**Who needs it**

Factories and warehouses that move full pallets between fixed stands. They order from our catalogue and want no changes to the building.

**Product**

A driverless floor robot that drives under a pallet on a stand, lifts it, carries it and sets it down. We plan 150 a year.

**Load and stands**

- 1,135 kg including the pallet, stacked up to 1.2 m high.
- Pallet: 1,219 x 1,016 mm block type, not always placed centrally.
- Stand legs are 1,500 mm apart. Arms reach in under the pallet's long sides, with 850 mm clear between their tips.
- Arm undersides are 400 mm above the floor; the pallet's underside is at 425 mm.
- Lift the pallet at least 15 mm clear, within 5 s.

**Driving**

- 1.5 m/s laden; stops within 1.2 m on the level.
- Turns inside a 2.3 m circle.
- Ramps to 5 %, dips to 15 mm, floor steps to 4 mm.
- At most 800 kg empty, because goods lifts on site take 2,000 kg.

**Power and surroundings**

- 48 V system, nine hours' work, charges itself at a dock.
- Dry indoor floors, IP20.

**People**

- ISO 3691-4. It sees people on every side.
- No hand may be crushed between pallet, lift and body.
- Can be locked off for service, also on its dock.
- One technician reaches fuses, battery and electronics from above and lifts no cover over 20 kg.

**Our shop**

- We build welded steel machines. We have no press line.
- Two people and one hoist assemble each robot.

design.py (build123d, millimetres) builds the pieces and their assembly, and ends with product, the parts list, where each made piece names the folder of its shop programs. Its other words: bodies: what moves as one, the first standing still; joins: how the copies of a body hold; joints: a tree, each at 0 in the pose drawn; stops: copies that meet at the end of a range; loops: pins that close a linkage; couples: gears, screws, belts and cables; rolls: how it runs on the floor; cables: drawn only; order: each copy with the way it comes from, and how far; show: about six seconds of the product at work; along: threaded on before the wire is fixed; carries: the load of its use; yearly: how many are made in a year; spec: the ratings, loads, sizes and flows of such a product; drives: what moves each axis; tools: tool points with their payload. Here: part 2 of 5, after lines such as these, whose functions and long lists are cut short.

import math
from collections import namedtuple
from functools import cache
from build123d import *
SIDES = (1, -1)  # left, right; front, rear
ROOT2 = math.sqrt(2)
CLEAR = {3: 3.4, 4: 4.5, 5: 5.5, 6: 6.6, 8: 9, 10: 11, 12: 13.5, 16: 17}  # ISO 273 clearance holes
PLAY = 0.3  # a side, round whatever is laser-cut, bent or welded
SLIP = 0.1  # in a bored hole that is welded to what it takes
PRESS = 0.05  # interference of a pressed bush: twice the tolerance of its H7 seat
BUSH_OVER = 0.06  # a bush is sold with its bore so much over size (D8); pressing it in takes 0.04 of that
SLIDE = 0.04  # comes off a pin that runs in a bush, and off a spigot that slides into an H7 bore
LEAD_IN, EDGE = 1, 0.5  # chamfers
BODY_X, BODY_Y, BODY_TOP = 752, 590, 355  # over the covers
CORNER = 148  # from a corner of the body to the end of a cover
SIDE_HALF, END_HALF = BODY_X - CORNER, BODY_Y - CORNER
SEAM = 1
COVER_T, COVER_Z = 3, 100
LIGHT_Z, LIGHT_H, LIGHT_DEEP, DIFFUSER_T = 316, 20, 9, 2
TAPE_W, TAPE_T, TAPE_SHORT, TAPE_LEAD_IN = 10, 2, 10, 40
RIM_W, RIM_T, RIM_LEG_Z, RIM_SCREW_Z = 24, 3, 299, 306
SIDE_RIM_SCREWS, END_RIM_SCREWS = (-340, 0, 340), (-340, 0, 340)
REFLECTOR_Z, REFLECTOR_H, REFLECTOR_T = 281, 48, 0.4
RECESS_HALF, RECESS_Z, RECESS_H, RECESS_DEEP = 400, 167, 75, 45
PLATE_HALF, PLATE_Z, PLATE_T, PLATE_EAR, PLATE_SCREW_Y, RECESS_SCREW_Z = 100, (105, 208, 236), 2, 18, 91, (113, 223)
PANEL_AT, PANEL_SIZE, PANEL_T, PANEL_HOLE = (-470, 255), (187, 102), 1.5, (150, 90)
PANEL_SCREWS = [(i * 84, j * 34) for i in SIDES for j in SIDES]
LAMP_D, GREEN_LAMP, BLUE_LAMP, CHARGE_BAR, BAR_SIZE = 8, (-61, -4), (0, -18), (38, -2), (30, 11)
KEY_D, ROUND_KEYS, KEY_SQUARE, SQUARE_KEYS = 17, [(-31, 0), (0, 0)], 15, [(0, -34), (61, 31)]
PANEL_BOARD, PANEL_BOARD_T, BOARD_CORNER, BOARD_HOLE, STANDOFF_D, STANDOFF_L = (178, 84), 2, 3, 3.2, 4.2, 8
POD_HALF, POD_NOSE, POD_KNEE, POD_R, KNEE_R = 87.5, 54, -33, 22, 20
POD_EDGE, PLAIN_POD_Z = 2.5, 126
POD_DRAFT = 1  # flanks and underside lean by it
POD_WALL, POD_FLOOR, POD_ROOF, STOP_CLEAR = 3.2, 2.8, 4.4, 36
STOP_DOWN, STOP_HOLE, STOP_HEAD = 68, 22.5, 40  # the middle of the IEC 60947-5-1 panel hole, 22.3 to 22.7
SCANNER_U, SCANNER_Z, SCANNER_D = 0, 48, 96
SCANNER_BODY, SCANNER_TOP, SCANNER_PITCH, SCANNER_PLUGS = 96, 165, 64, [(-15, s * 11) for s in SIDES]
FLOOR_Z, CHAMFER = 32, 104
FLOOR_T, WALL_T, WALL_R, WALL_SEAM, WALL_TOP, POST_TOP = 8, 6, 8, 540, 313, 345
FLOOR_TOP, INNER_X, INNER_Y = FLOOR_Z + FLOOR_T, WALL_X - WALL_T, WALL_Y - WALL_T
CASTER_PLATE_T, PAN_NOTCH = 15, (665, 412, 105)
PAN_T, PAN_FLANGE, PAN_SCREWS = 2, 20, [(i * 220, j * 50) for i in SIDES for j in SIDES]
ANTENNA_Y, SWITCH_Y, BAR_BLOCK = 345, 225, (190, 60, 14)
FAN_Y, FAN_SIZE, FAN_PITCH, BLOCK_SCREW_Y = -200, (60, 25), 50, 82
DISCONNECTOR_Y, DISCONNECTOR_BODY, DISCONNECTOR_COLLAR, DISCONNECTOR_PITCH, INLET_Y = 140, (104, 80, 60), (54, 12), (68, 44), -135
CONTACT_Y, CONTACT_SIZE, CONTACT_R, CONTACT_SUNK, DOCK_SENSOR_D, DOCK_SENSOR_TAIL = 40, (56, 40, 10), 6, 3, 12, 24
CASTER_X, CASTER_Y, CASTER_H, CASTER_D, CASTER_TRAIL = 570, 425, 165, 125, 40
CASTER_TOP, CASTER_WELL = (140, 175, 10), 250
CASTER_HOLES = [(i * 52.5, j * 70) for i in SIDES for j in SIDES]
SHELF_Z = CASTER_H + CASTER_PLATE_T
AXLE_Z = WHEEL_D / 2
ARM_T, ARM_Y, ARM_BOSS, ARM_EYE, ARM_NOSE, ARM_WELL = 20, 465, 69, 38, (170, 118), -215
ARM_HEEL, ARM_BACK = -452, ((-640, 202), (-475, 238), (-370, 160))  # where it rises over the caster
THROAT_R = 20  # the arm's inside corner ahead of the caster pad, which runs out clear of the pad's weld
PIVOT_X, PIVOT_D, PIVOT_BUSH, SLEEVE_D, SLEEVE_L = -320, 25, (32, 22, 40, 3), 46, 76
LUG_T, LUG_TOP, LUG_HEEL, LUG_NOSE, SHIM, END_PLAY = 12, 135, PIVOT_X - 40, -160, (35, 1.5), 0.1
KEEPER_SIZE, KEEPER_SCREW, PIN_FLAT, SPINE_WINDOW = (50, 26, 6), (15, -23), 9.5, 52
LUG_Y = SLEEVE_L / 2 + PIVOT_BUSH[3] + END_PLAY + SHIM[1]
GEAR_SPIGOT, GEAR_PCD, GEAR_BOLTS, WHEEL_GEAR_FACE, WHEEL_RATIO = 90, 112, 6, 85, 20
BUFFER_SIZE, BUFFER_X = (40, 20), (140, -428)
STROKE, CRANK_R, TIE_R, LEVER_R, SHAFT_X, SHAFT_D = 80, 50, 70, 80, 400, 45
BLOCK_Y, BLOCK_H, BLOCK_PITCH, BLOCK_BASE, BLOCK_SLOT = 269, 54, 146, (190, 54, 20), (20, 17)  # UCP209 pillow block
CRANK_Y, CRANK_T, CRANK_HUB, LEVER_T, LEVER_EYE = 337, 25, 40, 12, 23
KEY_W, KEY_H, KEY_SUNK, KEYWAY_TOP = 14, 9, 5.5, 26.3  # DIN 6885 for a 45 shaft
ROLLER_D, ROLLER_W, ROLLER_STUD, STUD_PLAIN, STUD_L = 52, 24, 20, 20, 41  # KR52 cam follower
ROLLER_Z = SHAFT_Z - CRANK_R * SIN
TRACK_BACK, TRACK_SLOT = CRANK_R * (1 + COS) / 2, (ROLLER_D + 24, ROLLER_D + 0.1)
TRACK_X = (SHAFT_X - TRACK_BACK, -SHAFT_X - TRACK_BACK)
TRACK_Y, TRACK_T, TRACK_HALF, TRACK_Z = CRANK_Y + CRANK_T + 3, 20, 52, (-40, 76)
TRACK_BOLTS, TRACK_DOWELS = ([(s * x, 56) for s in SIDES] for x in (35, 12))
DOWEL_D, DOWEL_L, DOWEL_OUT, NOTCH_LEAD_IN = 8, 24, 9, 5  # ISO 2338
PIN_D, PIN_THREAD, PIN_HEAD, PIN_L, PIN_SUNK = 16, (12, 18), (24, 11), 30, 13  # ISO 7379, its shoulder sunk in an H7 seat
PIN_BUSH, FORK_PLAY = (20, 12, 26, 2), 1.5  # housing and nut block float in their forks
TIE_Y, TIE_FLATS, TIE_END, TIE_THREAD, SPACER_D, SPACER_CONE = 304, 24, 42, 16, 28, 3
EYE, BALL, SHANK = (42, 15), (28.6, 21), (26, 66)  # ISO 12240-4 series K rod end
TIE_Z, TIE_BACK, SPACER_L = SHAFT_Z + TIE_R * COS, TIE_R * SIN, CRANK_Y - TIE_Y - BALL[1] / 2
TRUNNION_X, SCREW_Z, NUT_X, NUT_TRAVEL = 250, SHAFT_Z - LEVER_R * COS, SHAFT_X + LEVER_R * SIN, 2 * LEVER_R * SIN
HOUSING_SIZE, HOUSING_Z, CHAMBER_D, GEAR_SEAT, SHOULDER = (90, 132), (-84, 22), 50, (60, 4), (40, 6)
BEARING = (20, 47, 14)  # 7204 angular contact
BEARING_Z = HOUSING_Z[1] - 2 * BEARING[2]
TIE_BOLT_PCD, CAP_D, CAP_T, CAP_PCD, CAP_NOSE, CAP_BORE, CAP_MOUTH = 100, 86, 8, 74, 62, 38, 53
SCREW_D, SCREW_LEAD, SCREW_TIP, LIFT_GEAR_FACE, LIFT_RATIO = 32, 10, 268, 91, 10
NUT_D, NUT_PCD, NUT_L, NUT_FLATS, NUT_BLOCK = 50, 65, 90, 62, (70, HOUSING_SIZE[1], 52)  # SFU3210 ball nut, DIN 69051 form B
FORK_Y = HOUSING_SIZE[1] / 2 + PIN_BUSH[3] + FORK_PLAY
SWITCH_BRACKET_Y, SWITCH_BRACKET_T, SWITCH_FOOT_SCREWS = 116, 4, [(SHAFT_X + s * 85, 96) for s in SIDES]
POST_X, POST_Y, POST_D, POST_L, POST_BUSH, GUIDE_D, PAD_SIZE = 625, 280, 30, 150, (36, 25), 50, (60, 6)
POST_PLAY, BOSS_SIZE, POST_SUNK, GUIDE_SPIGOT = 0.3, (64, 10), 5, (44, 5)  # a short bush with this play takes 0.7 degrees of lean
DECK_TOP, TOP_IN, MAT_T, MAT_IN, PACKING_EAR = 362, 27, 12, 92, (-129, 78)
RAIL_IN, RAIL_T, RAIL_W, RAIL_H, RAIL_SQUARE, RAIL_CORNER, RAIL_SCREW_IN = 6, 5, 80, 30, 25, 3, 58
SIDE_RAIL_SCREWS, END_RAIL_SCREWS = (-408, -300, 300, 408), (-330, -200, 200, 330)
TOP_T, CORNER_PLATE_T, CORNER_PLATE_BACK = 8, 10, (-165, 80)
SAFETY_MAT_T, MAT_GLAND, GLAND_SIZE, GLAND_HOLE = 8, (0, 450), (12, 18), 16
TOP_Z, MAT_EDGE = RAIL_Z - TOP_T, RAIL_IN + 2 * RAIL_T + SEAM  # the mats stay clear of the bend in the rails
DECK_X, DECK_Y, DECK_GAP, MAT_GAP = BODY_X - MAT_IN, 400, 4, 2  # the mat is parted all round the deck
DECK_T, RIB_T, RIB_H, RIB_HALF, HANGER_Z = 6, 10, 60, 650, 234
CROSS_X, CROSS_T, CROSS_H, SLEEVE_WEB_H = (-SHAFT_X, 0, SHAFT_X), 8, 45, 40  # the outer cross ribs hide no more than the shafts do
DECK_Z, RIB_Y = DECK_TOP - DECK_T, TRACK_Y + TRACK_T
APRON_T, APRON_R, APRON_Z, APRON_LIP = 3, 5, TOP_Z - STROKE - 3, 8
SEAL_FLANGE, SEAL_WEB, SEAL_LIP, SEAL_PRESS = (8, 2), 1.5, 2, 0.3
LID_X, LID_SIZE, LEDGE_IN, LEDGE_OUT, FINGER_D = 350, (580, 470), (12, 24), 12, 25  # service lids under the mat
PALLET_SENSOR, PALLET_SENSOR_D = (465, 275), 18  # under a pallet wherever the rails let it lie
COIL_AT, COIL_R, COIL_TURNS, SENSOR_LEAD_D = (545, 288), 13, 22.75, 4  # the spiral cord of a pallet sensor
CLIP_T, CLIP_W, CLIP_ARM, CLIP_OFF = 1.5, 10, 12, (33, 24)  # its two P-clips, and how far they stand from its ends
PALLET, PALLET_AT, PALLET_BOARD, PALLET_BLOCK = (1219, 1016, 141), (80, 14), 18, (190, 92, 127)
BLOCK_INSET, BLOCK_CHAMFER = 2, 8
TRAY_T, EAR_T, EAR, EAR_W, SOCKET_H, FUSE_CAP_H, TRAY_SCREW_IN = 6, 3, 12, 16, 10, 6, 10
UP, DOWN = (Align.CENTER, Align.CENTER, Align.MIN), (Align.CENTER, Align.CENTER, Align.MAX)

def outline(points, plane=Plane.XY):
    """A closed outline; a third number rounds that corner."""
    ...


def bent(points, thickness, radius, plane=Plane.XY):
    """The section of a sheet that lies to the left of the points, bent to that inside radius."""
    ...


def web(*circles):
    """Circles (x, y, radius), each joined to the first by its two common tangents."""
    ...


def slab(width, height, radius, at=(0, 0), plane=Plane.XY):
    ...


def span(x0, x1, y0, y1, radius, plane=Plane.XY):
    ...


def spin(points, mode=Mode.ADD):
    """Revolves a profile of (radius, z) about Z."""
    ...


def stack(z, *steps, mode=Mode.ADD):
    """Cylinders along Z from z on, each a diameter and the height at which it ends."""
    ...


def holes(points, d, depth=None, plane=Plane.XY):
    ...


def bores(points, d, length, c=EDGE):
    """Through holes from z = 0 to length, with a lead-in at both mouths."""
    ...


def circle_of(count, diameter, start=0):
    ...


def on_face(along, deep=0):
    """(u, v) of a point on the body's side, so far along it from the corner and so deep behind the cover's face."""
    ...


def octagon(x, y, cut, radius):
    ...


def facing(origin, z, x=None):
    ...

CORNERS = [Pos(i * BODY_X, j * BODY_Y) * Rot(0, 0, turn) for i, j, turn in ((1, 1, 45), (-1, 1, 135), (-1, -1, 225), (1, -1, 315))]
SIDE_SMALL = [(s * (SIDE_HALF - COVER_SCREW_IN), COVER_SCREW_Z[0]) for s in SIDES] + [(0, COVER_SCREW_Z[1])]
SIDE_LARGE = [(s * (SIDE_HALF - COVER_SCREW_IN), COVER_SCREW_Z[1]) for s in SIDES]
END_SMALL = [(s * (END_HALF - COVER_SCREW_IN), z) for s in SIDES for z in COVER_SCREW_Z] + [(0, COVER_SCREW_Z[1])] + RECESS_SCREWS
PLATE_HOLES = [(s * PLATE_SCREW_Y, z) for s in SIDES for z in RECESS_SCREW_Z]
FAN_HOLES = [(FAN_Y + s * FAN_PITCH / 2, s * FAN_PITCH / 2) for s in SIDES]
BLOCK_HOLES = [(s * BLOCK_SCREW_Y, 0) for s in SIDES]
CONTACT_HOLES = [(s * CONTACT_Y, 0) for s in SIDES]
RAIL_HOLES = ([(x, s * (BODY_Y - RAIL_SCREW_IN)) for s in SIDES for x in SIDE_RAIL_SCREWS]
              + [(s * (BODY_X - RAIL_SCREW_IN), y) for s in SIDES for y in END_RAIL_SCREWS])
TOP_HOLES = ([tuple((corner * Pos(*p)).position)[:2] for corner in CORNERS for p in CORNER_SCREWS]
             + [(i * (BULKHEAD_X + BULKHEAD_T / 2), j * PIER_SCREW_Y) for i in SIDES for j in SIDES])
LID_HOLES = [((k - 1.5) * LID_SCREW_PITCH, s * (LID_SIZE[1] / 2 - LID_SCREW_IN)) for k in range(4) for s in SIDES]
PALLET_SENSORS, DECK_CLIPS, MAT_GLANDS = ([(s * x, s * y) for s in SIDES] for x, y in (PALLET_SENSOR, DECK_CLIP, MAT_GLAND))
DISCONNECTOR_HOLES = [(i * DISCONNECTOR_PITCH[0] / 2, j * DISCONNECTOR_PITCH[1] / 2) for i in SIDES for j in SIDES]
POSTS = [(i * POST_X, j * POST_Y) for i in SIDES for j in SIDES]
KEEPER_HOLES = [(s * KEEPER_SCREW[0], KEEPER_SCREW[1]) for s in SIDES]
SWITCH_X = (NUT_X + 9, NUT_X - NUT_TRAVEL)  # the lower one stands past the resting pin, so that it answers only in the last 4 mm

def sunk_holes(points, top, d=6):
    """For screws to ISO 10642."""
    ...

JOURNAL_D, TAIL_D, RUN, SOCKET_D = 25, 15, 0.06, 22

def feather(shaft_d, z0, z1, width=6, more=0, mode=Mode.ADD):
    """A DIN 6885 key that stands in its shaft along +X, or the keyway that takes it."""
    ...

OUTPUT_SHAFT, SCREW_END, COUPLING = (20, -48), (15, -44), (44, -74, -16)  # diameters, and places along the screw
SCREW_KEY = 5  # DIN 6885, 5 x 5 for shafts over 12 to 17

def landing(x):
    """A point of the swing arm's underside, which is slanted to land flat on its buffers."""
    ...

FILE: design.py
def make_swing_arm():
    tail, hump, neck = ARM_BACK
    edge = [(*landing(ARM_NOSE[0]), 5), (*ARM_NOSE, 15), (0, AXLE_Z + ARM_BOSS - 15), (0, AXLE_Z + ARM_BOSS), (*neck, 60), (*hump, 40), (*tail, 8),
            (tail[0], SHELF_Z), (CASTER_TOP[0] / 2 - CASTER_X + THROAT_R, SHELF_Z, THROAT_R), (*landing(ARM_HEEL), 8), landing(PIVOT_X)]
    with BuildPart() as part:
        with BuildSketch():
            add(web((0, 0, ARM_BOSS), (PIVOT_X, 0, ARM_EYE)))
            add(outline([(x, z - AXLE_Z, *radius) for x, z, *radius in edge]))
        extrude(amount=ARM_T)
        bores([(0, 0)], GEAR_SPIGOT, ARM_T)
        holes([(PIVOT_X, 0)], SLEEVE_D + SLIP)
        holes(circle_of(GEAR_BOLTS, GEAR_PCD), CLEAR[8])
    return part.part


def make_caster_pad():
    with BuildPart() as part:
        extrude(slab(*CASTER_TOP[:2], 10), CASTER_PLATE_T)
        holes(CASTER_HOLES, 12)
    return part.part


def tube(outer, inner, length, c=LEAD_IN):
    """The profile of a sleeve with all four edges broken."""
    a, b = inner / 2, outer / 2
    return [(a + c, 0), (b - c, 0), (b, c), (b, length - c), (b - c, length), (a + c, length), (a, length - c), (a, c)]


def make_pivot_sleeve():
    with BuildPart() as part:
        spin(tube(SLEEVE_D, PIVOT_BUSH[0], SLEEVE_L, EDGE))
    return part.part


def flanged_bush(size, outer, length, flange_d, flange_t):
    bore, seat, flange, c = (size + BUSH_OVER) / 2, (outer + PRESS) / 2, flange_d / 2, EDGE
    with BuildPart() as part:
        spin([(bore + c, -length), (seat - c, -length), (seat, c - length), (seat, 0), (flange, 0), (flange, flange_t), (bore + c, flange_t),
              (bore, flange_t - c), (bore, c - length)])
    return part.part


def make_pivot_bush():
    return flanged_bush(PIVOT_D, *PIVOT_BUSH)


def make_pivot_shim():
    with BuildPart() as part:
        Cylinder(SHIM[0] / 2, SHIM[1], align=UP)
        Hole((PIVOT_D + SLIP) / 2)
    return part.part


PIN_LENGTH, PIN_SLOT_Z = 2 * (LUG_Y + LUG_T) + KEEPER_SIZE[2] + 10, 2 * (LUG_Y + LUG_T) + 2
PIN_FIT, PIN_SLOT_W = PIVOT_D - SLIDE, KEEPER_SIZE[2] + 2 * PLAY


def make_pivot_pin():
    """The keeper lies in its flat slot, so that it neither walks nor turns."""
    r, end, c = PIN_FIT / 2, PIN_LENGTH, LEAD_IN
    with BuildPart() as part:
        spin([(0, 0), (r - c, 0), (r, c), (r, end - c), (r - c, end), (0, end)])
        with Locations((0, -PIN_FLAT, PIN_SLOT_Z)):
            Box(PIVOT_D, PIVOT_D, PIN_SLOT_W, align=(Align.CENTER, Align.MAX, Align.MIN), mode=Mode.SUBTRACT)
    return part.part


def make_keeper():
    width, height, thickness = KEEPER_SIZE
    with BuildPart() as part:
        extrude(slab(width, height, 3, (0, -PIN_FLAT - PLAY - height / 2)), thickness)
        holes(KEEPER_HOLES, CLEAR[6])
    return part.part


BUFFER_STUD = (8, 7)


def make_buffer():
    stud, length = BUFFER_STUD[0] / 2, BUFFER_STUD[1]
    with BuildPart() as part:
        spin([(0, -length), (stud, -length), (stud, 0), (BUFFER_SIZE[0] / 2, 0), (BUFFER_SIZE[0] / 2, BUFFER_SIZE[1], 4), (0, BUFFER_SIZE[1])])
    return part.part


# ---------------------------------------------------------------- lift

SHAFT_HALF, KEYWAY_L, LEVER_KEY_Y = CRANK_Y + CRANK_T, CRANK_T + KEY_W / 2, FORK_Y + CRANK_T / 2
INSERT_D, INSERT_Z, RING_SCREW_Z = 57, (-19, 30), 25  # UC209 inner ring


def make_lift_shaft():
    """Quenched and tempered bar, and nothing is welded to it: 910 N m between the pillow blocks is 120 MPa at the levers' keyways, under half of what
    they bear for ever (DIN 743). These lie a quarter turn from the cranks' keyways."""
    r = SHAFT_D / 2
    with BuildPart() as part:
        spin([(0, -SHAFT_HALF), (r - LEAD_IN, -SHAFT_HALF), (r, LEAD_IN - SHAFT_HALF), (r, SHAFT_HALF - LEAD_IN), (r - LEAD_IN, SHAFT_HALF), (0, SHAFT_HALF)])
        with BuildSketch(Plane.YZ.offset(r - KEY_SUNK)):
            with Locations(*[(0, s * SHAFT_HALF) for s in SIDES]):
                SlotOverall(2 * KEYWAY_L, KEY_W, rotation=90)
        extrude(amount=KEY_H, mode=Mode.SUBTRACT)
        with BuildSketch(Plane.ZX.offset(r - KEY_SUNK)):
            with Locations(*[(s * LEVER_KEY_Y, 0) for s in SIDES]):
                SlotCenterToCenter(CRANK_T, KEY_W)
        extrude(amount=KEY_H, mode=Mode.SUBTRACT)
    return part.part


def make_key():
    with BuildPart() as part:
        Box(KEY_H, KEY_W, CRANK_T, align=(Align.MIN, Align.CENTER, Align.MIN))
    return part.part


def keyed_bore():
    """With the hole for the set screw that bears on the key."""
    bores([(0, 0)], SHAFT_D, CRANK_T)
    Box(KEYWAY_TOP, KEY_W, CRANK_T, align=(Align.MIN, Align.CENTER, Align.MIN), mode=Mode.SUBTRACT)
    holes([(0, CRANK_T / 2)], 8, CRANK_HUB - SHAFT_D / 2, Plane.YZ.offset(CRANK_HUB))


def make_crank():
    """Bell crank: one arm carries the roller under the deck, the other the tie rod."""
    with BuildPart() as part:
        extrude(web((0, 0, CRANK_HUB), (-CRANK_R, 0, 22), (0, TIE_R, 20)), CRANK_T)
        keyed_bore()
        bores([(-CRANK_R, 0)], ROLLER_STUD, CRANK_T)
        holes([(0, TIE_R)], TIE_THREAD)
    return part.part


def make_lever():
    """Its hub is a crank's; its arm is thinned on the outer side, for the head of the trunnion screw."""
    with BuildPart() as part:
        extrude(web((0, 0, CRANK_HUB), (-LEVER_R, 0, LEVER_EYE)), CRANK_T)
        with Locations((-CRANK_HUB, 0, LEVER_T)):
            Box(LEVER_R, 2 * CRANK_HUB, CRANK_T, align=(Align.MAX, Align.CENTER, Align.MIN), mode=Mode.SUBTRACT)
        keyed_bore()
        bores([(-LEVER_R, 0)], PIN_BUSH[0], LEVER_T)
    return part.part


def make_pin_bush():
    return flanged_bush(PIN_D, *PIN_BUSH)


def make_pillow_block():
    length, width, base = BLOCK_BASE
    with BuildPart() as part:
        with BuildSketch():
            Circle(BLOCK_H - 1)
            add(outline([(-BLOCK_H - 3, base - BLOCK_H), (BLOCK_H + 3, base - BLOCK_H), (BLOCK_H - 4, 0), (4 - BLOCK_H, 0)]))
        extrude(amount=19, both=True)
        extrude(slab(length, width, 12, plane=Plane.XZ.offset(BLOCK_H)), -base)
        stack(-width, (INSERT_D + 1, -8.05), (68 + RUN, 8.05), (INSERT_D + 1, width), mode=Mode.SUBTRACT)
        with BuildSketch(Plane.XZ):
            with GridLocations(BLOCK_PITCH, 0, 2, 1):
                SlotOverall(*BLOCK_SLOT)
        extrude(amount=BLOCK_H, mode=Mode.SUBTRACT)
    return part.part


def make_pillow_block_ring():
    with BuildPart() as part:
        stack(INSERT_Z[0], (INSERT_D, -8), (68, 8), (INSERT_D, INSERT_Z[1]))
        Hole(SHAFT_D / 2)
        holes([(0, RING_SCREW_Z)], 6, INSERT_D / 4, Plane.XZ.offset(-INSERT_D / 2))
    return part.part


def make_roller_stud():
    with BuildPart() as part:
        stack(-STUD_L, (ROLLER_STUD, -STUD_PLAIN), (ROLLER_STUD - SLIDE, 0), (36, 3), (26, ROLLER_W - 1), (36, ROLLER_W + 1))
        chamfer(part.edges().group_by(Axis.Z)[0], LEAD_IN)
        with BuildSketch(Plane.XY.offset(ROLLER_W + 1)):
            RegularPolygon(5, 6, major_radius=False)
        extrude(amount=-6, mode=Mode.SUBTRACT)
    return part.part


def make_roller():
    with BuildPart() as part:
        stack(1, (ROLLER_D, ROLLER_W + 1))
        chamfer(part.edges().filter_by(GeomType.CIRCLE), LEAD_IN)
        stack(1, (37, 3.05), (26 + RUN, ROLLER_W - 1.05), (37, ROLLER_W + 1), mode=Mode.SUBTRACT)
    return part.part


def make_track():
    """Goes in on its roller; the deck is lowered onto its dowels and bolted to it from outside."""
    with BuildPart() as part:
        with BuildSketch():
            add(span(-TRACK_HALF, TRACK_HALF, *TRACK_Z, 12))
            SlotOverall(*TRACK_SLOT, mode=Mode.SUBTRACT)
        extrude(amount=TRACK_T)
        holes(TRACK_BOLTS, 10)
        holes(TRACK_DOWELS, DOWEL_D)
    return part.part


def make_trunnion_screw():
    with BuildPart() as part:
        stack(-PIN_THREAD[1], (PIN_THREAD[0], 0), (PIN_D - SLIDE, PIN_L), (PIN_HEAD[0], PIN_L + PIN_HEAD[1]))
        with BuildSketch(Plane.XY.offset(PIN_L + PIN_HEAD[1])):
            RegularPolygon(4, 6, major_radius=False)
        extrude(amount=-6, mode=Mode.SUBTRACT)
    return part.part


def make_rod_end():
    with BuildPart() as part:
        Cylinder(EYE[0] / 2, EYE[1])
        with Locations(Pos(EYE[0] / 2 - 3, 0) * Rot(0, 90, 0)):
            Cylinder(TIE_THREAD / 2, SHANK[1] - EYE[0] / 2 + 3, align=UP)
        Sphere((BALL[0] + RUN) / 2, mode=Mode.SUBTRACT)
    return part.part


def make_rod_end_ball():
    with BuildPart() as part:
        Sphere(BALL[0] / 2)
        Box(BALL[0] + 2, BALL[0] + 2, BALL[1], mode=Mode.INTERSECT)
        Hole((TIE_THREAD + RUN) / 2)
    return part.part


def make_tie_spacer():
    """Sets the rod end off from the crank, clear of the roller's nut; its cone leaves the eye free to tilt."""
    bore, outer = CLEAR[TIE_THREAD] / 2, SPACER_D / 2
    with BuildPart() as part:
        spin([(bore, 0), (outer, 0), (outer, SPACER_L - SPACER_CONE), (outer - SPACER_CONE, SPACER_L), (bore, SPACER_L)])
    return part.part


TIE_L, TIE_TAPPED = 2 * (SHAFT_X - TIE_END), 36


def make_tie_rod():
    with BuildPart() as part:
        with BuildSketch():
            RegularPolygon(TIE_FLATS / 2, 6, major_radius=False)
        extrude(amount=TIE_L)
        holes([(0, 0, 0), (0, 0, TIE_L)], TIE_THREAD, TIE_TAPPED)
    return part.part


PIN_TAPPED, CAP_TAPPED = PIN_SUNK + PIN_THREAD[1] + 3, 15


def trunnion_holes():
    for s in SIDES:
        face = Plane((0, s * HOUSING_SIZE[1] / 2, 0), z_dir=(0, s, 0))
        with Locations(face):
            CounterSinkHole(PIN_D / 2, PIN_D / 2 + EDGE, PIN_SUNK, counter_sink_angle=90)
        holes([(0, 0)], PIN_THREAD[0], PIN_TAPPED, face)


def make_screw_housing():
    """Holds the screw's two bearings at one end and the gearbox at the other, and swings between the keels."""
    back, front = HOUSING_Z
    bore, seat, chamber, neck, c = BEARING[1] / 2, GEAR_SEAT[0] / 2, CHAMBER_D / 2, SHOULDER[0] / 2, EDGE
    with BuildPart() as part:
        extrude(outline([(i * HOUSING_SIZE[0] / 2, j * HOUSING_SIZE[1] / 2) for i, j in ((1, 1), (-1, 1), (-1, -1), (1, -1))], Plane.XY.offset(back)), front - back)
        spin([(0, back), (seat + c, back), (seat, back + c), (seat, back + GEAR_SEAT[1]), (chamber, back + GEAR_SEAT[1]), (chamber, BEARING_Z - SHOULDER[1]),
              (neck, BEARING_Z - SHOULDER[1]), (neck, BEARING_Z), (bore, BEARING_Z), (bore, front - c), (bore + c, front), (0, front)], Mode.SUBTRACT)
        holes(circle_of(4, TIE_BOLT_PCD, 45), CLEAR[8])
        holes(circle_of(4, CAP_PCD, 45), 6, CAP_TAPPED, Plane.XY.offset(front))
        trunnion_holes()
    return part.part


CAP_L = NUT_X - NUT_TRAVEL - NUT_BLOCK[2] / 2 - TRUNNION_X - HOUSING_Z[1]


def make_bearing_cap():
    """Clamps the outer rings; its nose takes the ball nut, and is the hard stop for the nut block."""
    flange, nose, bore, mouth, c = CAP_D / 2, CAP_NOSE / 2, CAP_BORE / 2, CAP_MOUTH / 2, EDGE
    with BuildPart() as part:
        spin([(bore, 0), (flange - c, 0), (flange, c), (flange, CAP_T), (nose, CAP_T), (nose, CAP_L - c), (nose - c, CAP_L), (mouth, CAP_L),
              (mouth, CAP_T), (bore, CAP_T)])
        holes(circle_of(4, CAP_PCD, 45), CLEAR[6])
    return part.part


def make_bearing_outer():
    with BuildPart() as part:
        stack(0, BEARING[1:])
        stack(0, (35, 3.98), (38 + RUN, BEARING[2] - 3.98), (35, BEARING[2]), mode=Mode.SUBTRACT)
    return part.part


def make_bearing_inner():
    with BuildPart() as part:
        stack(0, (31, 4), (38, BEARING[2] - 4), (31, BEARING[2]))
        Hole(BEARING[0] / 2)
    return part.part


LOCK_NUT = (32, 9)  # KMK 4


def make_ball_screw():
    with BuildPart() as part:
        stack(SCREW_END[1], (SCREW_END[0], COUPLING[2]), (BEARING[0], HOUSING_Z[1]), (SCREW_D, SCREW_TIP))
        feather(SCREW_END[0], SCREW_END[1] + 2, COUPLING[2] - 3, SCREW_KEY)
    return part.part


def make_lock_nut():
    with BuildPart() as part:
        Cylinder(LOCK_NUT[0] / 2, LOCK_NUT[1], align=UP)
        with PolarLocations(LOCK_NUT[0] / 2, 4):
            Box(4, 4, LOCK_NUT[1], align=UP, mode=Mode.SUBTRACT)
        Hole(BEARING[0] / 2)
    return part.part


def make_coupling():
    d, back, front = COUPLING
    with BuildPart() as part:
        stack(back, (d, front))
        stack(back, (OUTPUT_SHAFT[0], OUTPUT_SHAFT[1] + 1), (SCREW_END[0], front), mode=Mode.SUBTRACT)
        feather(OUTPUT_SHAFT[0], back, OUTPUT_SHAFT[1], more=0.3, mode=Mode.SUBTRACT)
        feather(SCREW_END[0], SCREW_END[1], front, SCREW_KEY, 0.3, Mode.SUBTRACT)
    return part.part


NUT_FLANGE = (80, 12)
NUT_HOLES = [p for start in (45, 90, 135) for p in circle_of(2, NUT_PCD, start)]


def make_ball_nut():
    half = NUT_BLOCK[2] / 2
    with BuildPart() as part:
        stack(half + NUT_FLANGE[1] - NUT_L, (NUT_D - SLIDE, half), (NUT_FLANGE[0], half + NUT_FLANGE[1]))
        chamfer(part.edges().group_by(Axis.Z)[0], LEAD_IN)
        Box(NUT_FLATS, 2 * NUT_FLANGE[0], 2 * NUT_L, mode=Mode.INTERSECT)
        Hole((SCREW_D + RUN) / 2)
        holes(NUT_HOLES, CLEAR[8])
    return part.part


def make_nut_block():
    face = Plane.XY.offset(NUT_BLOCK[2] / 2)
    with BuildPart() as part:
        Box(*NUT_BLOCK)
        with Locations(face):
            CounterSinkHole(NUT_D / 2, NUT_D / 2 + EDGE, counter_sink_angle=90)
        holes(NUT_HOLES, 8, CAP_TAPPED, face)
        trunnion_holes()
    return part.part


def make_switch_bracket():
    foot_y = SWITCH_FOOT_SCREWS[0][1] - 10
    half = SWITCH_FOOT_SCREWS[0][0] - SHAFT_X + 12
    with BuildPart() as part:
        extrude(bent([(foot_y, 0), (SWITCH_BRACKET_Y + SWITCH_BRACKET_T, 0), (SWITCH_BRACKET_Y + SWITCH_BRACKET_T, SCREW_Z + 16 - FLOOR_TOP)],
                     SWITCH_BRACKET_T, SWITCH_BRACKET_T, Plane.YZ), half, both=True)
        holes([(x - SHAFT_X, y) for x, y in SWITCH_FOOT_SCREWS], CLEAR[6], 2 * SWITCH_BRACKET_T)
        holes([(x - SHAFT_X, SCREW_Z - FLOOR_TOP) for x in SWITCH_X], CLEAR[12], plane=Plane.XZ)
    return part.part


SWITCH_FACE_Y, SWITCH_L = HOUSING_SIZE[1] / 2 - PIN_SUNK + PIN_L + PIN_HEAD[1] + 3, 42  # it senses the head of the nut's trunnion screw


def make_end_switch():
    with BuildPart() as part:
        stack(0, (10.5, 3), (12, SWITCH_L), (9, SWITCH_L + 6))
    return part.part


POST_TAPPED, POST_TIP, POST_FOOT, POST_Z = 29, 2, POST_SUNK + 1, SHELF_Z + BOSS_SIZE[1] - POST_SUNK


def make_guide_post():
    foot, r = (POST_D - SLIDE) / 2, (POST_D - POST_PLAY) / 2
    with BuildPart() as part:
        spin([(0, 0), (foot - EDGE, 0), (foot, EDGE), (foot, POST_FOOT), (r, POST_FOOT), (r, POST_L - POST_TIP), (r - POST_TIP, POST_L), (0, POST_L)])
        holes([(0, 0)], 12, POST_TAPPED)
    return part.part


PAD_Z = SHELF_Z + BOSS_SIZE[1]
GUIDE_Z = PAD_Z + PAD_SIZE[1]
GUIDE_L, GUIDE_BORE, VENT_D, VENT_DOWN = DECK_Z - GUIDE_Z, 34, 5, 30


def make_guide_sleeve():
    """Spigoted into the deck plate; all four bush seats are bored in one set-up of the welded deck."""
    r, seat, spigot, top, c = GUIDE_D / 2, POST_BUSH[0] / 2, GUIDE_SPIGOT[0] / 2, GUIDE_L + GUIDE_SPIGOT[1], EDGE
    with BuildPart() as part:
        spin([(seat + c, 0), (r - c, 0), (r, c), (r, GUIDE_L), (spigot, GUIDE_L), (spigot, top - c), (spigot - c, top), (GUIDE_BORE / 2, top),
              (GUIDE_BORE / 2, POST_BUSH[1]), (seat, POST_BUSH[1]), (seat, c)])
        holes([(0, GUIDE_L - VENT_DOWN)], VENT_D, r, Plane.YZ.offset(r))
    return part.part


def make_guide_bush():
    with BuildPart() as part:
        spin(tube(POST_BUSH[0] + PRESS, POST_D + BUSH_OVER, POST_BUSH[1], EDGE))
    return part.part


PAD_BORE = POST_D + 2


def make_rest_pad():
    with BuildPart() as part:
        Cylinder(PAD_SIZE[0] / 2, PAD_SIZE[1], align=UP)
        Hole(PAD_BORE / 2)
    return part.part


# ---------------------------------------------------------------- deck

def deck_outline(more):
    return slab(2 * (DECK_X + more), 2 * (DECK_Y + more), APRON_R + APRON_T + more)


def lid_outline(more, x=0):
    return slab(LID_SIZE[0] + 2 * more, LID_SIZE[1] + 2 * more, 10, (x, 0))


def make_top_plate():
    """The deck plate is nested in its opening."""
    with BuildPart() as part:
        with BuildSketch():
            add(outline(octagon(BODY_X - TOP_IN, BODY_Y - TOP_IN, CORNER - TOP_IN + 1, 5)))
            add(deck_outline(DECK_GAP), mode=Mode.SUBTRACT)
        extrude(amount=TOP_T)
        holes(RAIL_HOLES, 6)
        holes(MAT_GLANDS, GLAND_HOLE)
        sunk_holes(TOP_HOLES, TOP_T)
    return part.part


def make_deck_seal():
    """Stuck under and into the top plate's opening; its lip wipes the apron level with the plate, so that nails, splinters and drips stay outside."""
    (flange, flange_t), web_face = SEAL_FLANGE, DECK_GAP - SEAL_WEB
    with BuildPart() as part:
        for inner, outer, z, height in ((web_face, DECK_GAP + flange, 0, -flange_t), (web_face, DECK_GAP, 0, TOP_T), (-SEAL_PRESS, DECK_GAP, TOP_T, -SEAL_LIP)):
            with BuildSketch(Plane.XY.offset(z)):
                add(deck_outline(outer))
                add(deck_outline(inner), mode=Mode.SUBTRACT)
            extrude(amount=height)
    return part.part


def make_deck_plate():
    with BuildPart() as part:
        with BuildSketch():
            add(deck_outline(-APRON_T))
            add([lid_outline(0, s * LID_X) for s in SIDES], mode=Mode.SUBTRACT)
        extrude(amount=DECK_T)
        holes(POSTS, GUIDE_SPIGOT[0] + 2 * PLAY)
        holes(PALLET_SENSORS, PALLET_SENSOR_D)
        holes(DECK_CLIPS, 5)
    return part.part


def make_lid_ledge():
    with BuildPart() as part:
        with BuildSketch():
            add(lid_outline(LEDGE_OUT))
            RectangleRounded(*(size - 2 * inside for size, inside in zip(LID_SIZE, LEDGE_IN)), 10, mode=Mode.SUBTRACT)
        extrude(amount=DECK_T)
        holes(LID_HOLES, 6)
    return part.part


def make_lid():
    with BuildPart() as part:
        extrude(lid_outline(-SEAM), DECK_T)
        sunk_holes(LID_HOLES, DECK_T)
        holes([(0, s * LID_SIZE[1] / 3) for s in SIDES], FINGER_D)
    return part.part


def make_deck_apron():
    """Half of the skirt that closes the lift while the deck is up; its lip keeps the mat in place."""
    path = [(0, -DECK_Y), (DECK_X, -DECK_Y), (DECK_X, DECK_Y), (0, DECK_Y)]
    with BuildPart() as part:
        extrude(bent(path, APRON_T, APRON_R, Plane.XY.offset(APRON_Z)), DECK_TOP + APRON_LIP - APRON_Z)
    return part.part


def dowel_notch(x, z):
    """Open below, with a lead-in; its crown stands on a track's dowel."""
    r, c = DOWEL_D / 2 + PLAY, NOTCH_LEAD_IN
    with BuildSketch() as sketch:
        with Locations((x, HANGER_Z)):
            SlotOverall(2 * (z + DOWEL_D / 2 - HANGER_Z), 2 * r, rotation=90)
            Polygon((r + c, 0), (r, c), (-r, c), (-r - c, 0), align=None)
    return sketch.sketch


def make_long_rib():
    low = DECK_Z - RIB_H
    hangers = [p for x in TRACK_X[::-1] for p in ((x - TRACK_HALF - 30, low, 15), (x - TRACK_HALF, HANGER_Z, 10),
                                                  (x + TRACK_HALF, HANGER_Z, 10), (x + TRACK_HALF + 30, low, 15))]
    with BuildPart() as part:
        with BuildSketch():
            add(outline([(RIB_HALF, DECK_Z), (-RIB_HALF, DECK_Z), (-RIB_HALF, DECK_Z - SLEEVE_WEB_H), (60 - RIB_HALF, low), *hangers, (RIB_HALF - 60, low),
                         (RIB_HALF, DECK_Z - SLEEVE_WEB_H)]))
            with Locations(*[(x, DECK_Z) for x in CROSS_X]):  # half laps
                Rectangle(CROSS_T + 2 * PLAY, CROSS_H, mode=Mode.SUBTRACT)
            add([dowel_notch(track + x, ROLLER_Z + z) for track in TRACK_X for x, z in TRACK_DOWELS], mode=Mode.SUBTRACT)
        extrude(amount=RIB_T)
        holes([(track + x, ROLLER_Z + z) for track in TRACK_X for x, z in TRACK_BOLTS], CLEAR[10])
    return part.part


def make_cross_rib():
    """Notched for the ledges, between which it carries the lid."""
    lap, ledge, edge = DECK_Z - CROSS_H / 2, DECK_Z - DECK_T, LID_SIZE[1] / 2
    inner, outer = edge - LEDGE_IN[1] - SEAM, edge + LEDGE_OUT + SEAM
    half = [(inner, DECK_Z), (inner, ledge), (outer, ledge), (outer, DECK_Z), (RIB_Y + RIB_T, DECK_Z), (RIB_Y + RIB_T, lap), (RIB_Y - PLAY, lap),
            (RIB_Y - PLAY, DECK_Z - CROSS_H)]
    with BuildPart() as part:
        extrude(outline([(-y, z) for y, z in half] + half[::-1]), CROSS_T)
    return part.part


def make_sleeve_web():
    """Ties a guide sleeve to its long rib, so that the lowered deck doesn't stand on its plate alone."""
    with BuildPart() as part:
        extrude(span(POST_Y + GUIDE_D / 2, RIB_Y, DECK_Z - SLEEVE_WEB_H, DECK_Z, 2), CROSS_T)
    return part.part


def make_mat():
    """Lies loose inside the apron's lip, and rolls back off the lids."""
    with BuildPart() as part:
        extrude(deck_outline(-APRON_T - SEAM), MAT_T)
        holes(PALLET_SENSORS, PALLET_SENSOR_D + 6)
    return part.part


def make_mat_packing():
    """Brings the top plate up to the level of the rails' feet; its ears reach out between their mitred ends."""
    (u, v), inner = PACKING_EAR, DECK_Y + DECK_GAP
    root = on_face(v * ROOT2 + MAT_IN, MAT_IN)[0]
    half = [(BODY_X - BODY_Y + v * ROOT2 + inner, inner)] + [tuple((CORNERS[0] * Pos(*p)).position)[:2] for p in ((u, -v), (u, v), (root, v))]
    with BuildPart() as part:
        extrude(outline([(x, y, 4) for x, y in half] + [(-x, y, 4) for x, y in half[::-1]]), RAIL_T)
        holes([MAT_GLAND], GLAND_HOLE)
    return part.part


def half_ring(thickness):
    """One side and half of both ends, between the deck and the rails' uprights."""
    with BuildPart() as part:
        with BuildSketch():
            add(outline(octagon(BODY_X - MAT_EDGE, BODY_Y - MAT_EDGE, CORNER, 5)))
            add(deck_outline(MAT_GAP), mode=Mode.SUBTRACT)
            with Locations((0, SEAM / 2)):
                Rectangle(2 * BODY_X, 2 * BODY_Y, align=(Align.CENTER, Align.MAX), mode=Mode.SUBTRACT)
        extrude(amount=thickness)
    return part.part


def make_side_mat():
    """The wearing face of a safety mat."""
    return half_ring(MAT_T - SAFETY_MAT_T)


def make_safety_mat():
    with BuildPart() as part:
        add(half_ring(SAFETY_MAT_T))
        with Locations(MAT_GLAND):
            Cylinder(GLAND_SIZE[0] / 2, GLAND_SIZE[1], align=DOWN)
    return part.part


def rail(half, screws):
    """An angle along X whose upright stands at y = 0."""
    mitre = RAIL_W - RAIL_SQUARE
    with BuildPart() as part:
        extrude(bent([(0, RAIL_H), (0, 0), (RAIL_W, 0)], RAIL_T, RAIL_T, Plane.YZ), half, both=True)
        for s in SIDES:
            extrude(outline([(s * half, RAIL_SQUARE), (s * half, RAIL_W), (s * (half - mitre), RAIL_W)]), RAIL_T, mode=Mode.SUBTRACT)
        fillet(part.edges().filter_by(Axis.Y).group_by(Axis.Z)[-1], RAIL_CORNER)
        sunk_holes([(x, RAIL_SCREW_IN - RAIL_IN) for x in screws], RAIL_T)
    return part.part


def make_side_rail():
    return rail(SIDE_HALF, SIDE_RAIL_SCREWS)

def make_end_rail():
    return rail(END_HALF, END_RAIL_SCREWS)


PALLET_SENSOR_L, PALLET_SENSOR_TOP = 40, DECK_T + MAT_T - 4


def make_pallet_sensor():
    with BuildPart() as part:
        stack(-PALLET_SENSOR_L, (10, 8 - PALLET_SENSOR_L), (PALLET_SENSOR_D, PALLET_SENSOR_TOP))
    return part.part


def thin_nut(bore, flats, height):
    with BuildPart() as part:
        with BuildSketch():
            RegularPolygon(flats / 2, 6, major_radius=False)
            Circle(bore / 2, mode=Mode.SUBTRACT)
        extrude(amount=height)
    return part.part


def make_sensor_nut():
    return thin_nut(PALLET_SENSOR_D, 24, 4)


CLIP_R = SENSOR_LEAD_D / 2 + CLIP_T


def make_cable_clip():
    """A P-clip on z = 0, screwed at the origin; the cable runs along X."""
    with BuildPart() as part:
        with BuildSketch(Plane.YZ):
            Polygon((-CLIP_W / 2, 0), (CLIP_ARM, 0), (CLIP_ARM, 2 * CLIP_T), (-CLIP_W / 2, 2 * CLIP_T), align=None)
            with Locations((CLIP_ARM, CLIP_R)):
                Circle(CLIP_R)
                Circle(SENSOR_LEAD_D / 2, mode=Mode.SUBTRACT)
        extrude(amount=CLIP_W / 2, both=True)
        Hole(CLEAR[5] / 2)
    return part.part


def make_pallet():
    """48 x 40 inch block pallet, the robot's load."""
    (length, width, height), board, (corner, middle, deep) = PALLET, PALLET_BOARD, PALLET_BLOCK
    rows = (-(width - deep) / 2, 0, (width - deep) / 2)
    with BuildPart() as part:
        with Locations(*[(0, y) for y in rows], *[(0, y, height - 2 * board) for y in rows]):
            Box(length, deep, board, align=UP)
        with Locations(*[(s * (length - deep) / 2, 0) for s in SIDES]):
            Box(deep, width, board, align=UP)
        with BuildSketch(Plane.XY.offset(board)) as blocks:
            with Locations(*[(s * (length - corner) / 2, y) for s in SIDES for y in rows]):
                Rectangle(corner - 2 * BLOCK_INSET, deep - 2 * BLOCK_INSET)
            with Locations(*[(0, y) for y in rows]):
                Rectangle(middle, deep - 2 * BLOCK_INSET)
            chamfer(blocks.vertices(), BLOCK_CHAMFER)
        extrude(amount=height - 3 * board)
        with Locations(*[(s * (length / 2 - x), 0, height) for s in SIDES for x in (69, 210)]):
            Box(138, width, board, align=DOWN)
        with Locations(*[(k * 124, 0, height) for k in range(-2, 3)]):
            Box(middle, width, board, align=DOWN)
    return part.part


# ---------------------------------------------------------------- covers and lights

def make_side_cover():
    with BuildPart() as part:
        extrude(span(-SIDE_HALF, SIDE_HALF, COVER_Z, LIGHT_Z - SEAM, 1), COVER_T)
        extrude(slab(*PANEL_HOLE, 5, PANEL_AT), COVER_T, mode=Mode.SUBTRACT)
        holes(SIDE_SMALL, CLEAR[5])
        holes(SIDE_LARGE, CLEAR[6])
        holes([(PANEL_AT[0] + x, PANEL_AT[1] + y) for x, y in PANEL_SCREWS], STANDOFF_D)
    return part.part


def make_end_cover():
    with BuildPart() as part:
        extrude(span(-END_HALF, END_HALF, COVER_Z, LIGHT_Z - SEAM, 1), COVER_T)
        extrude(slab(2 * RECESS_HALF, RECESS_H, 3, (0, RECESS_Z)), COVER_T, mode=Mode.SUBTRACT)
        holes(END_SMALL + PLATE_HOLES, CLEAR[5])
    return part.part


COVER_BOLT = (6, 10, 13.6)  # ISO 7380-2: thread, length, flange


def make_cover_bolt():
    d, length, flange = COVER_BOLT
    with BuildPart() as part:
        add(standard_part(f"ISO7380 M{d}x{length}"))
        stack(0, (flange, 0.8))
    return part.part


def make_number_plate():
    (low, high, top), inner = PLATE_Z, PLATE_HALF - PLATE_EAR
    half = [(PLATE_HALF, low, 5), (PLATE_HALF, top, 6), (inner, top, 6), (inner, high, 3)]
    with BuildPart() as part:
        extrude(outline(half + [(-x, y, r) for x, y, r in half[::-1]]), PLATE_T)
        holes(PLATE_HOLES, CLEAR[5])
    return part.part


@cache
def make_reflector(start, end):
    with BuildPart() as part:
        extrude(slab(end - start, REFLECTOR_H, 6), REFLECTOR_T)
    return part.part


# The rim's section: depth behind the cover's face, and height
RIM_BACK = LIGHT_DEEP + RIM_T
RIM_SECTION = [(0, LIGHT_Z + LIGHT_H), (LIGHT_DEEP, LIGHT_Z + LIGHT_H), (LIGHT_DEEP, LIGHT_Z), (COVER_T, LIGHT_Z), (COVER_T, WALL_TOP), (LIGHT_DEEP, WALL_TOP),
               (LIGHT_DEEP, RIM_LEG_Z), (RIM_BACK, RIM_LEG_Z), (RIM_BACK, BODY_TOP - RIM_T), (RIM_W, BODY_TOP - RIM_T), (RIM_W, BODY_TOP), (0, BODY_TOP, POD_EDGE)]
RIM_VOID = [(RIM_T, LIGHT_Z + LIGHT_H + RIM_T), (LIGHT_DEEP, LIGHT_Z + LIGHT_H + RIM_T), (LIGHT_DEEP, BODY_TOP - RIM_T), (RIM_T, BODY_TOP - RIM_T)]
DIFFUSER_HALF = LIGHT_H / 2 - PLAY
DIFFUSER_SECTION = [(0, -DIFFUSER_HALF), (LIGHT_DEEP, -DIFFUSER_HALF), (LIGHT_DEEP, DIFFUSER_T - DIFFUSER_HALF), (DIFFUSER_T, DIFFUSER_T - DIFFUSER_HALF),
                    (DIFFUSER_T, DIFFUSER_HALF - DIFFUSER_T), (LIGHT_DEEP, DIFFUSER_HALF - DIFFUSER_T), (LIGHT_DEEP, DIFFUSER_HALF), (0, DIFFUSER_HALF)]
LIGHT_MID, TAPE_LEAD_HOLE = LIGHT_Z + LIGHT_H / 2, 7
SIDE_LEAD, END_LEAD = TAPE_LEAD_IN - SIDE_HALF, END_HALF - TAPE_LEAD_IN  # both toward a corner that has a control panel


def rim(half, screws, lead):
    """The white top rim, with the channel for the light strip."""
    with BuildPart() as part:
        extrude(outline(RIM_SECTION, Plane.YZ), half, both=True)
        extrude(outline(RIM_VOID, Plane.YZ), half, both=True, mode=Mode.SUBTRACT)
        holes([(x, RIM_SCREW_Z) for x in screws], CLEAR[4], plane=Plane.XZ)
        holes([(lead, LIGHT_MID)], TAPE_LEAD_HOLE, plane=Plane.XZ)
    return part.part


def make_side_rim():
    return rim(SIDE_HALF, SIDE_RIM_SCREWS, SIDE_LEAD)


def make_end_rim():
    return rim(END_HALF, END_RIM_SCREWS, END_LEAD)


def make_grommet():
    with BuildPart() as part:
        stack(-RIM_T, (TAPE_LEAD_HOLE + 0.2, 0), (TAPE_LEAD_HOLE + 3, 1.5))
        Hole(4.2 / 2)
    return part.part


def diffuser(half):
    with BuildPart() as part:
        extrude(outline(DIFFUSER_SECTION, Plane.YZ), half, both=True)
    return part.part


def make_side_diffuser():
    return diffuser(SIDE_HALF)


def make_end_diffuser():
    return diffuser(END_HALF)


def led_tape(half):
    with BuildPart() as part:
        Box(2 * (half - TAPE_SHORT), TAPE_T, TAPE_W, align=(Align.CENTER, Align.MAX, Align.CENTER))
    return part.part


def make_side_led_tape():
    return led_tape(SIDE_HALF)


def make_end_led_tape():
    return led_tape(END_HALF)


def make_control_panel():
    with BuildPart() as part:
        with BuildSketch():
            RectangleRounded(*PANEL_SIZE, 9)
            with Locations(CHARGE_BAR):
                RectangleRounded(BAR_SIZE[0] + 2 * PLAY, BAR_SIZE[1] + 2 * PLAY, 2, mode=Mode.SUBTRACT)
            with Locations(*SQUARE_KEYS):
                RectangleRounded(KEY_SQUARE + 1, KEY_SQUARE + 1, 2.5, mode=Mode.SUBTRACT)
        extrude(amount=PANEL_T)
        holes([GREEN_LAMP, BLUE_LAMP], LAMP_D + 2 * PLAY)
        holes(ROUND_KEYS, KEY_D + 1)
        holes(PANEL_SCREWS, CLEAR[3])
    return part.part


def make_lens():
    with BuildPart() as part:
        spin([(0, -4), (LAMP_D / 2, -4), (LAMP_D / 2, 0), (LAMP_D / 2 + 1, 0), (LAMP_D / 2 + 1, 1.2, 1), (0, 1.2)])
    return part.part


def make_charge_bar():
    with BuildPart() as part:
        extrude(slab(*BAR_SIZE, 2), -4)
        extrude(slab(BAR_SIZE[0] + 2, BAR_SIZE[1] + 2, 3), 1)
    return part.part


KEY_TOP = STANDOFF_L + PANEL_T + 1


def make_round_key():
    with BuildPart() as part:
        Box(12, 12, 4, align=UP)
        stack(4, (7, 6), (KEY_D, KEY_TOP))
    return part.part


def make_square_key():
    with BuildPart() as part:
        Box(12, 12, 4, align=UP)
        stack(4, (7, 6))
        extrude(slab(KEY_SQUARE, KEY_SQUARE, 2, plane=Plane.XY.offset(6)), KEY_TOP - 6)
    return part.part


def make_panel_board():
    with BuildPart() as part:
        extrude(slab(*PANEL_BOARD, BOARD_CORNER), PANEL_BOARD_T)
        holes(PANEL_SCREWS, BOARD_HOLE)
    return part.part


def make_standoff():
    with BuildPart() as part:
        Cylinder(STANDOFF_D / 2, STANDOFF_L, align=UP)
        Hole(3 / 2)
    return part.part


# ---------------------------------------------------------------- end recesses

PAN_DEEP = RECESS_DEEP - COVER_T - WALL_T


def make_recess_pan():
    """The dark pan behind the opening in each end; z = 0 is its visible floor."""
    high, wide, t = RECESS_H / 2, RECESS_HALF, PAN_T
    hat = [(-high - PAN_FLANGE, PAN_DEEP), (-high, PAN_DEEP), (-high, 0), (high, 0), (high, PAN_DEEP), (high + PAN_FLANGE, PAN_DEEP)]
    with BuildPart() as part:
        extrude(bent(hat[::-1], t, t, Plane.YZ), wide - 2 * t, both=True)
        extrude(bent([(wide, PAN_DEEP), (wide, 0), (-wide, 0), (-wide, PAN_DEEP)], t, t, Plane.XZ), high - 2 * t, both=True)
        holes(PAN_SCREWS, CLEAR[4])
        holes(BLOCK_HOLES, CLEAR[5])
        holes(FAN_HOLES, CLEAR[4])
        holes(CONTACT_HOLES, 28)
        holes([(SWITCH_Y, 0)], STOP_HOLE)
        holes([(ANTENNA_Y, 0)], CLEAR[10])
        with BuildSketch():  # fan grille
            for k, length in zip(range(-2, 3), (36, 50, 54, 50, 36)):
                with Locations((FAN_Y, 9 * k)):
                    SlotOverall(length, 6)
        extrude(amount=-t, mode=Mode.SUBTRACT)
    return part.part


def make_rear_pan():
    """It also takes the disconnector, the service inlet and the dock sensor"""
    with BuildPart() as part:
        add(make_recess_pan())
        holes([(DISCONNECTOR_Y, 0)], DISCONNECTOR_COLLAR[0] + 1)
        holes([(DISCONNECTOR_Y + x, y) for x, y in DISCONNECTOR_HOLES], CLEAR[5])
        holes([(INLET_Y, 0)], STOP_HOLE)
        holes([(0, 0)], CLEAR[DOCK_SENSOR_D])
    return part.part


def make_fan():
    side, deep = FAN_SIZE
    with BuildPart() as part:
        extrude(slab(side, side, 4), deep)
        Hole(side / 2 - 2)
        Cylinder(13, deep - 2, align=UP)
        with Locations((0, 0, deep / 2)):
            with PolarLocations(20, 7):
                Box(19, 1.5, 16, rotation=(40, 0, 0))
        holes([(x - FAN_Y, y) for x, y in FAN_HOLES], 4)
    return part.part


ANTENNA_STUD = 14


def make_antenna():
    with BuildPart() as part:
        spin([(0, -ANTENNA_STUD), (5, -ANTENNA_STUD), (5, 0), (13, 0), (13, 6), (9, 6), (9, 10), (11, 10), (11, RECESS_DEEP, 6), (0, RECESS_DEEP)])
    return part.part


BARREL_D, BARREL_THREAD, BARREL_L = 22, 14, 40


def make_rotary_switch():
    with BuildPart() as part:
        stack(-BARREL_L, (BARREL_D - 2, -BARREL_THREAD), (BARREL_D, 0))
        extrude(slab(56, 56, 5), 6)
    return part.part


def make_switch_handle():
    with BuildPart() as part:
        stack(6, (40, 14))
        extrude(slab(12, 52, 5, plane=Plane.XY.offset(14)), 16)
    return part.part


# The disconnector's terminals: the four main poles come in on top and leave at the back; the auxiliary poles and the signal contact are at one side
POLE_PITCH, POLE_D, POLE_UP, AUXILIARY_PITCH, AUXILIARY_D, AUXILIARY_DOWN, DISCONNECTOR_TAPPED = 26, 18, 18, 18, 14, 26, 11
BODY_MID, BODY_BACK = -PAN_T - DISCONNECTOR_BODY[2] / 2, -PAN_T - DISCONNECTOR_BODY[2]
MAIN_POLES = {name: facing((POLE_PITCH * (1.5 - k), y, z), way) for names, y, z, way in (
    (("dock plus", "battery plus", "battery minus", "dock minus"), DISCONNECTOR_BODY[1] / 2, BODY_MID, (0, 1, 0)),
    (("charge plus", "plus", "minus", "charge minus"), POLE_UP, BODY_BACK, (0, 0, -1))) for k, name in enumerate(names)}
AUXILIARY_POLES = {name: facing((-DISCONNECTOR_BODY[0] / 2, -AUXILIARY_DOWN, BODY_MID + AUXILIARY_PITCH * (k - 1)), (-1, 0, 0))
                   for k, name in enumerate(("service", "signal", "inlet"))}


def make_disconnector():
    width, height, deep = DISCONNECTOR_BODY
    with BuildPart() as part:
        extrude(slab(width, height, 3, plane=Plane.XY.offset(-PAN_T)), -deep)
        stack(-PAN_T, DISCONNECTOR_COLLAR)
        for poles, d in ((MAIN_POLES, POLE_D), (AUXILIARY_POLES, AUXILIARY_D)):
            with Locations(*poles.values()):
                Cylinder(d / 2, SOCKET_H, align=UP)
        holes(DISCONNECTOR_HOLES, 5, DISCONNECTOR_TAPPED, Plane.XY.offset(-PAN_T))
    return part.part


def make_disconnector_handle():
    """A padlock through it holds it at off."""
    face = DISCONNECTOR_COLLAR[1]
    with BuildPart() as part:
        stack(face, (46, face + 4))
        extrude(slab(14, 50, 6, plane=Plane.XY.offset(face + 4)), 18)
        holes([(0, face + 13)], 8, plane=Plane.YZ)
    return part.part


def make_service_inlet():
    with BuildPart() as part:
        stack(-BARREL_L, (BARREL_D - 2, -BARREL_THREAD), (BARREL_D, 0), (32, 4), (28, 18))
    return part.part


def make_panel_nut():
    return thin_nut(BARREL_D, 27, 5)


def make_speaker():
    with BuildPart() as part:
        extrude(slab(*BAR_BLOCK[:2], 6), BAR_BLOCK[2])
        with Locations((0, 0, BAR_BLOCK[2])):
            with GridLocations(0, 9, 1, 5):
                Box(BAR_BLOCK[0] - 50, 4, 3, mode=Mode.SUBTRACT)
        holes(BLOCK_HOLES, 5, BAR_BLOCK[2] - 2)
    return part.part


def make_charging_block():
    with BuildPart() as part:
        Box(*BAR_BLOCK, align=UP)
        for at in CONTACT_HOLES:
            extrude(slab(CONTACT_SIZE[0] + 2 * PLAY, CONTACT_SIZE[1] + 2 * PLAY, CONTACT_R, at, Plane.XY.offset(BAR_BLOCK[2])), -CONTACT_SUNK, mode=Mode.SUBTRACT)
        holes(CONTACT_HOLES, STEM_HOLE)
        holes(BLOCK_HOLES, 5)
        Hole(DOCK_SENSOR_D / 2)
    return part.part


def make_dock_sensor():
    """Flush with the charging block, between the contacts; it answers only to the coded magnet of a dock."""
    with BuildPart() as part:
        stack(-DOCK_SENSOR_TAIL, (9, 6 - DOCK_SENSOR_TAIL), (DOCK_SENSOR_D, BAR_BLOCK[2]))
    return part.part


def make_charging_contact():
    with BuildPart() as part:
        extrude(slab(*CONTACT_SIZE[:2], CONTACT_R), CONTACT_SIZE[2])
        Hole(8 / 2)
    return part.part


STEM_D, STEM_HOLE, STEM_L, STEM_FLANGE = 16, 16.5, BAR_BLOCK[2] - CONTACT_SUNK, (24, 4)
LUG_PALM, LUG_BARREL, LUG_UP = (17, 2), (10, 20), 16


def make_contact_stem():
    """Carries the current through the block, so that the bolt clamps copper on copper."""
    with BuildPart() as part:
        stack(-STEM_FLANGE[1], (STEM_FLANGE[0], 0), (STEM_D, STEM_L))
        Hole(CLEAR[8] / 2)
    return part.part


def make_cable_lug():
    with BuildPart() as part:
        extrude(web((0, 0, LUG_PALM[0] / 2), (0, LUG_UP, LUG_BARREL[0] / 2 + 0.5)), LUG_PALM[1])
        with Locations((0, LUG_UP)):
            Cylinder(LUG_BARREL[0] / 2, LUG_BARREL[1], align=UP)
        Hole(8.4 / 2)
    return part.part


# ---------------------------------------------------------------- corner pods

POD_SHOULDER, POD_BACK = on_face(CORNER - SEAM)[0], on_face(CORNER - SEAM, RIM_W)[0]
POD_TAPER, ROOF_TAPER = math.tan(math.radians(POD_DRAFT)), math.tan(math.radians(0.6 * POD_DRAFT))


def flank(u):
    """Half the pod's width: it narrows by its draft toward the nose."""
    return POD_HALF - (u + POD_HALF) * POD_TAPER


def pod_top(inset, taper=0):
    """The pod's top line seen from the side, inset below its surface: level, a knee, then down at 45 degrees."""
    back, knee, top = POD_BACK - 60, POD_KNEE - inset * math.tan(math.pi / 8), BODY_TOP - inset
    return [(back, top + (knee - back) * taper), (knee, top, KNEE_R - inset), (knee + 150, top - 150)]


def pod_side(top, floor):
    """The outline between a top line and a floor, which rises by its draft toward the nose."""
    return outline(top + [(u, floor + (u - POD_SHOULDER) * POD_TAPER) for u, *_ in (top[-1], top[0])], Plane.XZ)


def above_pod(inset):
    top = pod_top(inset)
    return outline(top + [(u, 2 * BODY_TOP) for u, *_ in (top[-1], top[0])], Plane.XZ)


def pod_plan(half):
    return outline(half + [(u, -v, *r) for u, v, *r in half[::-1]])


def pod_skin(bottom):
    """The pod as a solid."""
    with BuildPart() as part:
        extrude(pod_plan([(POD_NOSE, flank(POD_NOSE), POD_R), (-POD_HALF, POD_HALF, 5), on_face(CORNER - SEAM), on_face(CORNER - SEAM, RIM_W)]), BODY_TOP)
        extrude(pod_side(pod_top(0), COVER_Z), 2 * POD_HALF, both=True, mode=Mode.INTERSECT)
        tops = [f for f in part.faces() if f.normal_at().Z > 0.5]
        fillet([e for f in tops for e in f.edges() if sum(e in g.edges() for g in tops) == 1 and e.center().X > POD_SHOULDER], POD_EDGE)
        if bottom > COVER_Z:  # only the flanges reach down to the covers' lower edge
            root, tip = -POD_HALF - POD_WALL, POD_NOSE + 1
            under = [(root, 0), (tip, 0), (tip, bottom + (tip - root) * POD_TAPER), (root, bottom)]
            extrude(outline(under, Plane.XZ), 2 * POD_HALF, both=True, mode=Mode.SUBTRACT)
    return part.part


def pod_room(bottom):
    """What the core leaves hollow."""
    nose, root = POD_NOSE - POD_WALL, POD_HALF - POD_WALL
    behind = [on_face(CORNER + 10, COVER_T), (POD_BACK - 20, root)]
    with BuildPart() as floor:
        extrude(pod_plan([on_face(CHAMFER + COVER_T - 1, COVER_T), *behind]), bottom + 10)
        if bottom == COVER_Z:  # the scanner hangs through the floor
            half, tip = SCANNER_BODY / 2 + 1, SCANNER_U + SCANNER_BODY / 2 + 1
            extrude(pod_plan([(tip, half, 20), (POD_BACK, half + (tip - POD_BACK) * POD_TAPER)]), bottom + 10)
    with BuildPart() as part:
        extrude(pod_plan([(nose, flank(nose) - POD_WALL, POD_R - POD_WALL), on_face(root * ROOT2 + COVER_T, COVER_T), *behind]), BODY_TOP)
        extrude(pod_side(pod_top(POD_ROOF, ROOF_TAPER), bottom + POD_FLOOR), 2 * POD_HALF, both=True, mode=Mode.INTERSECT)
        add(floor.part)
    return part.part
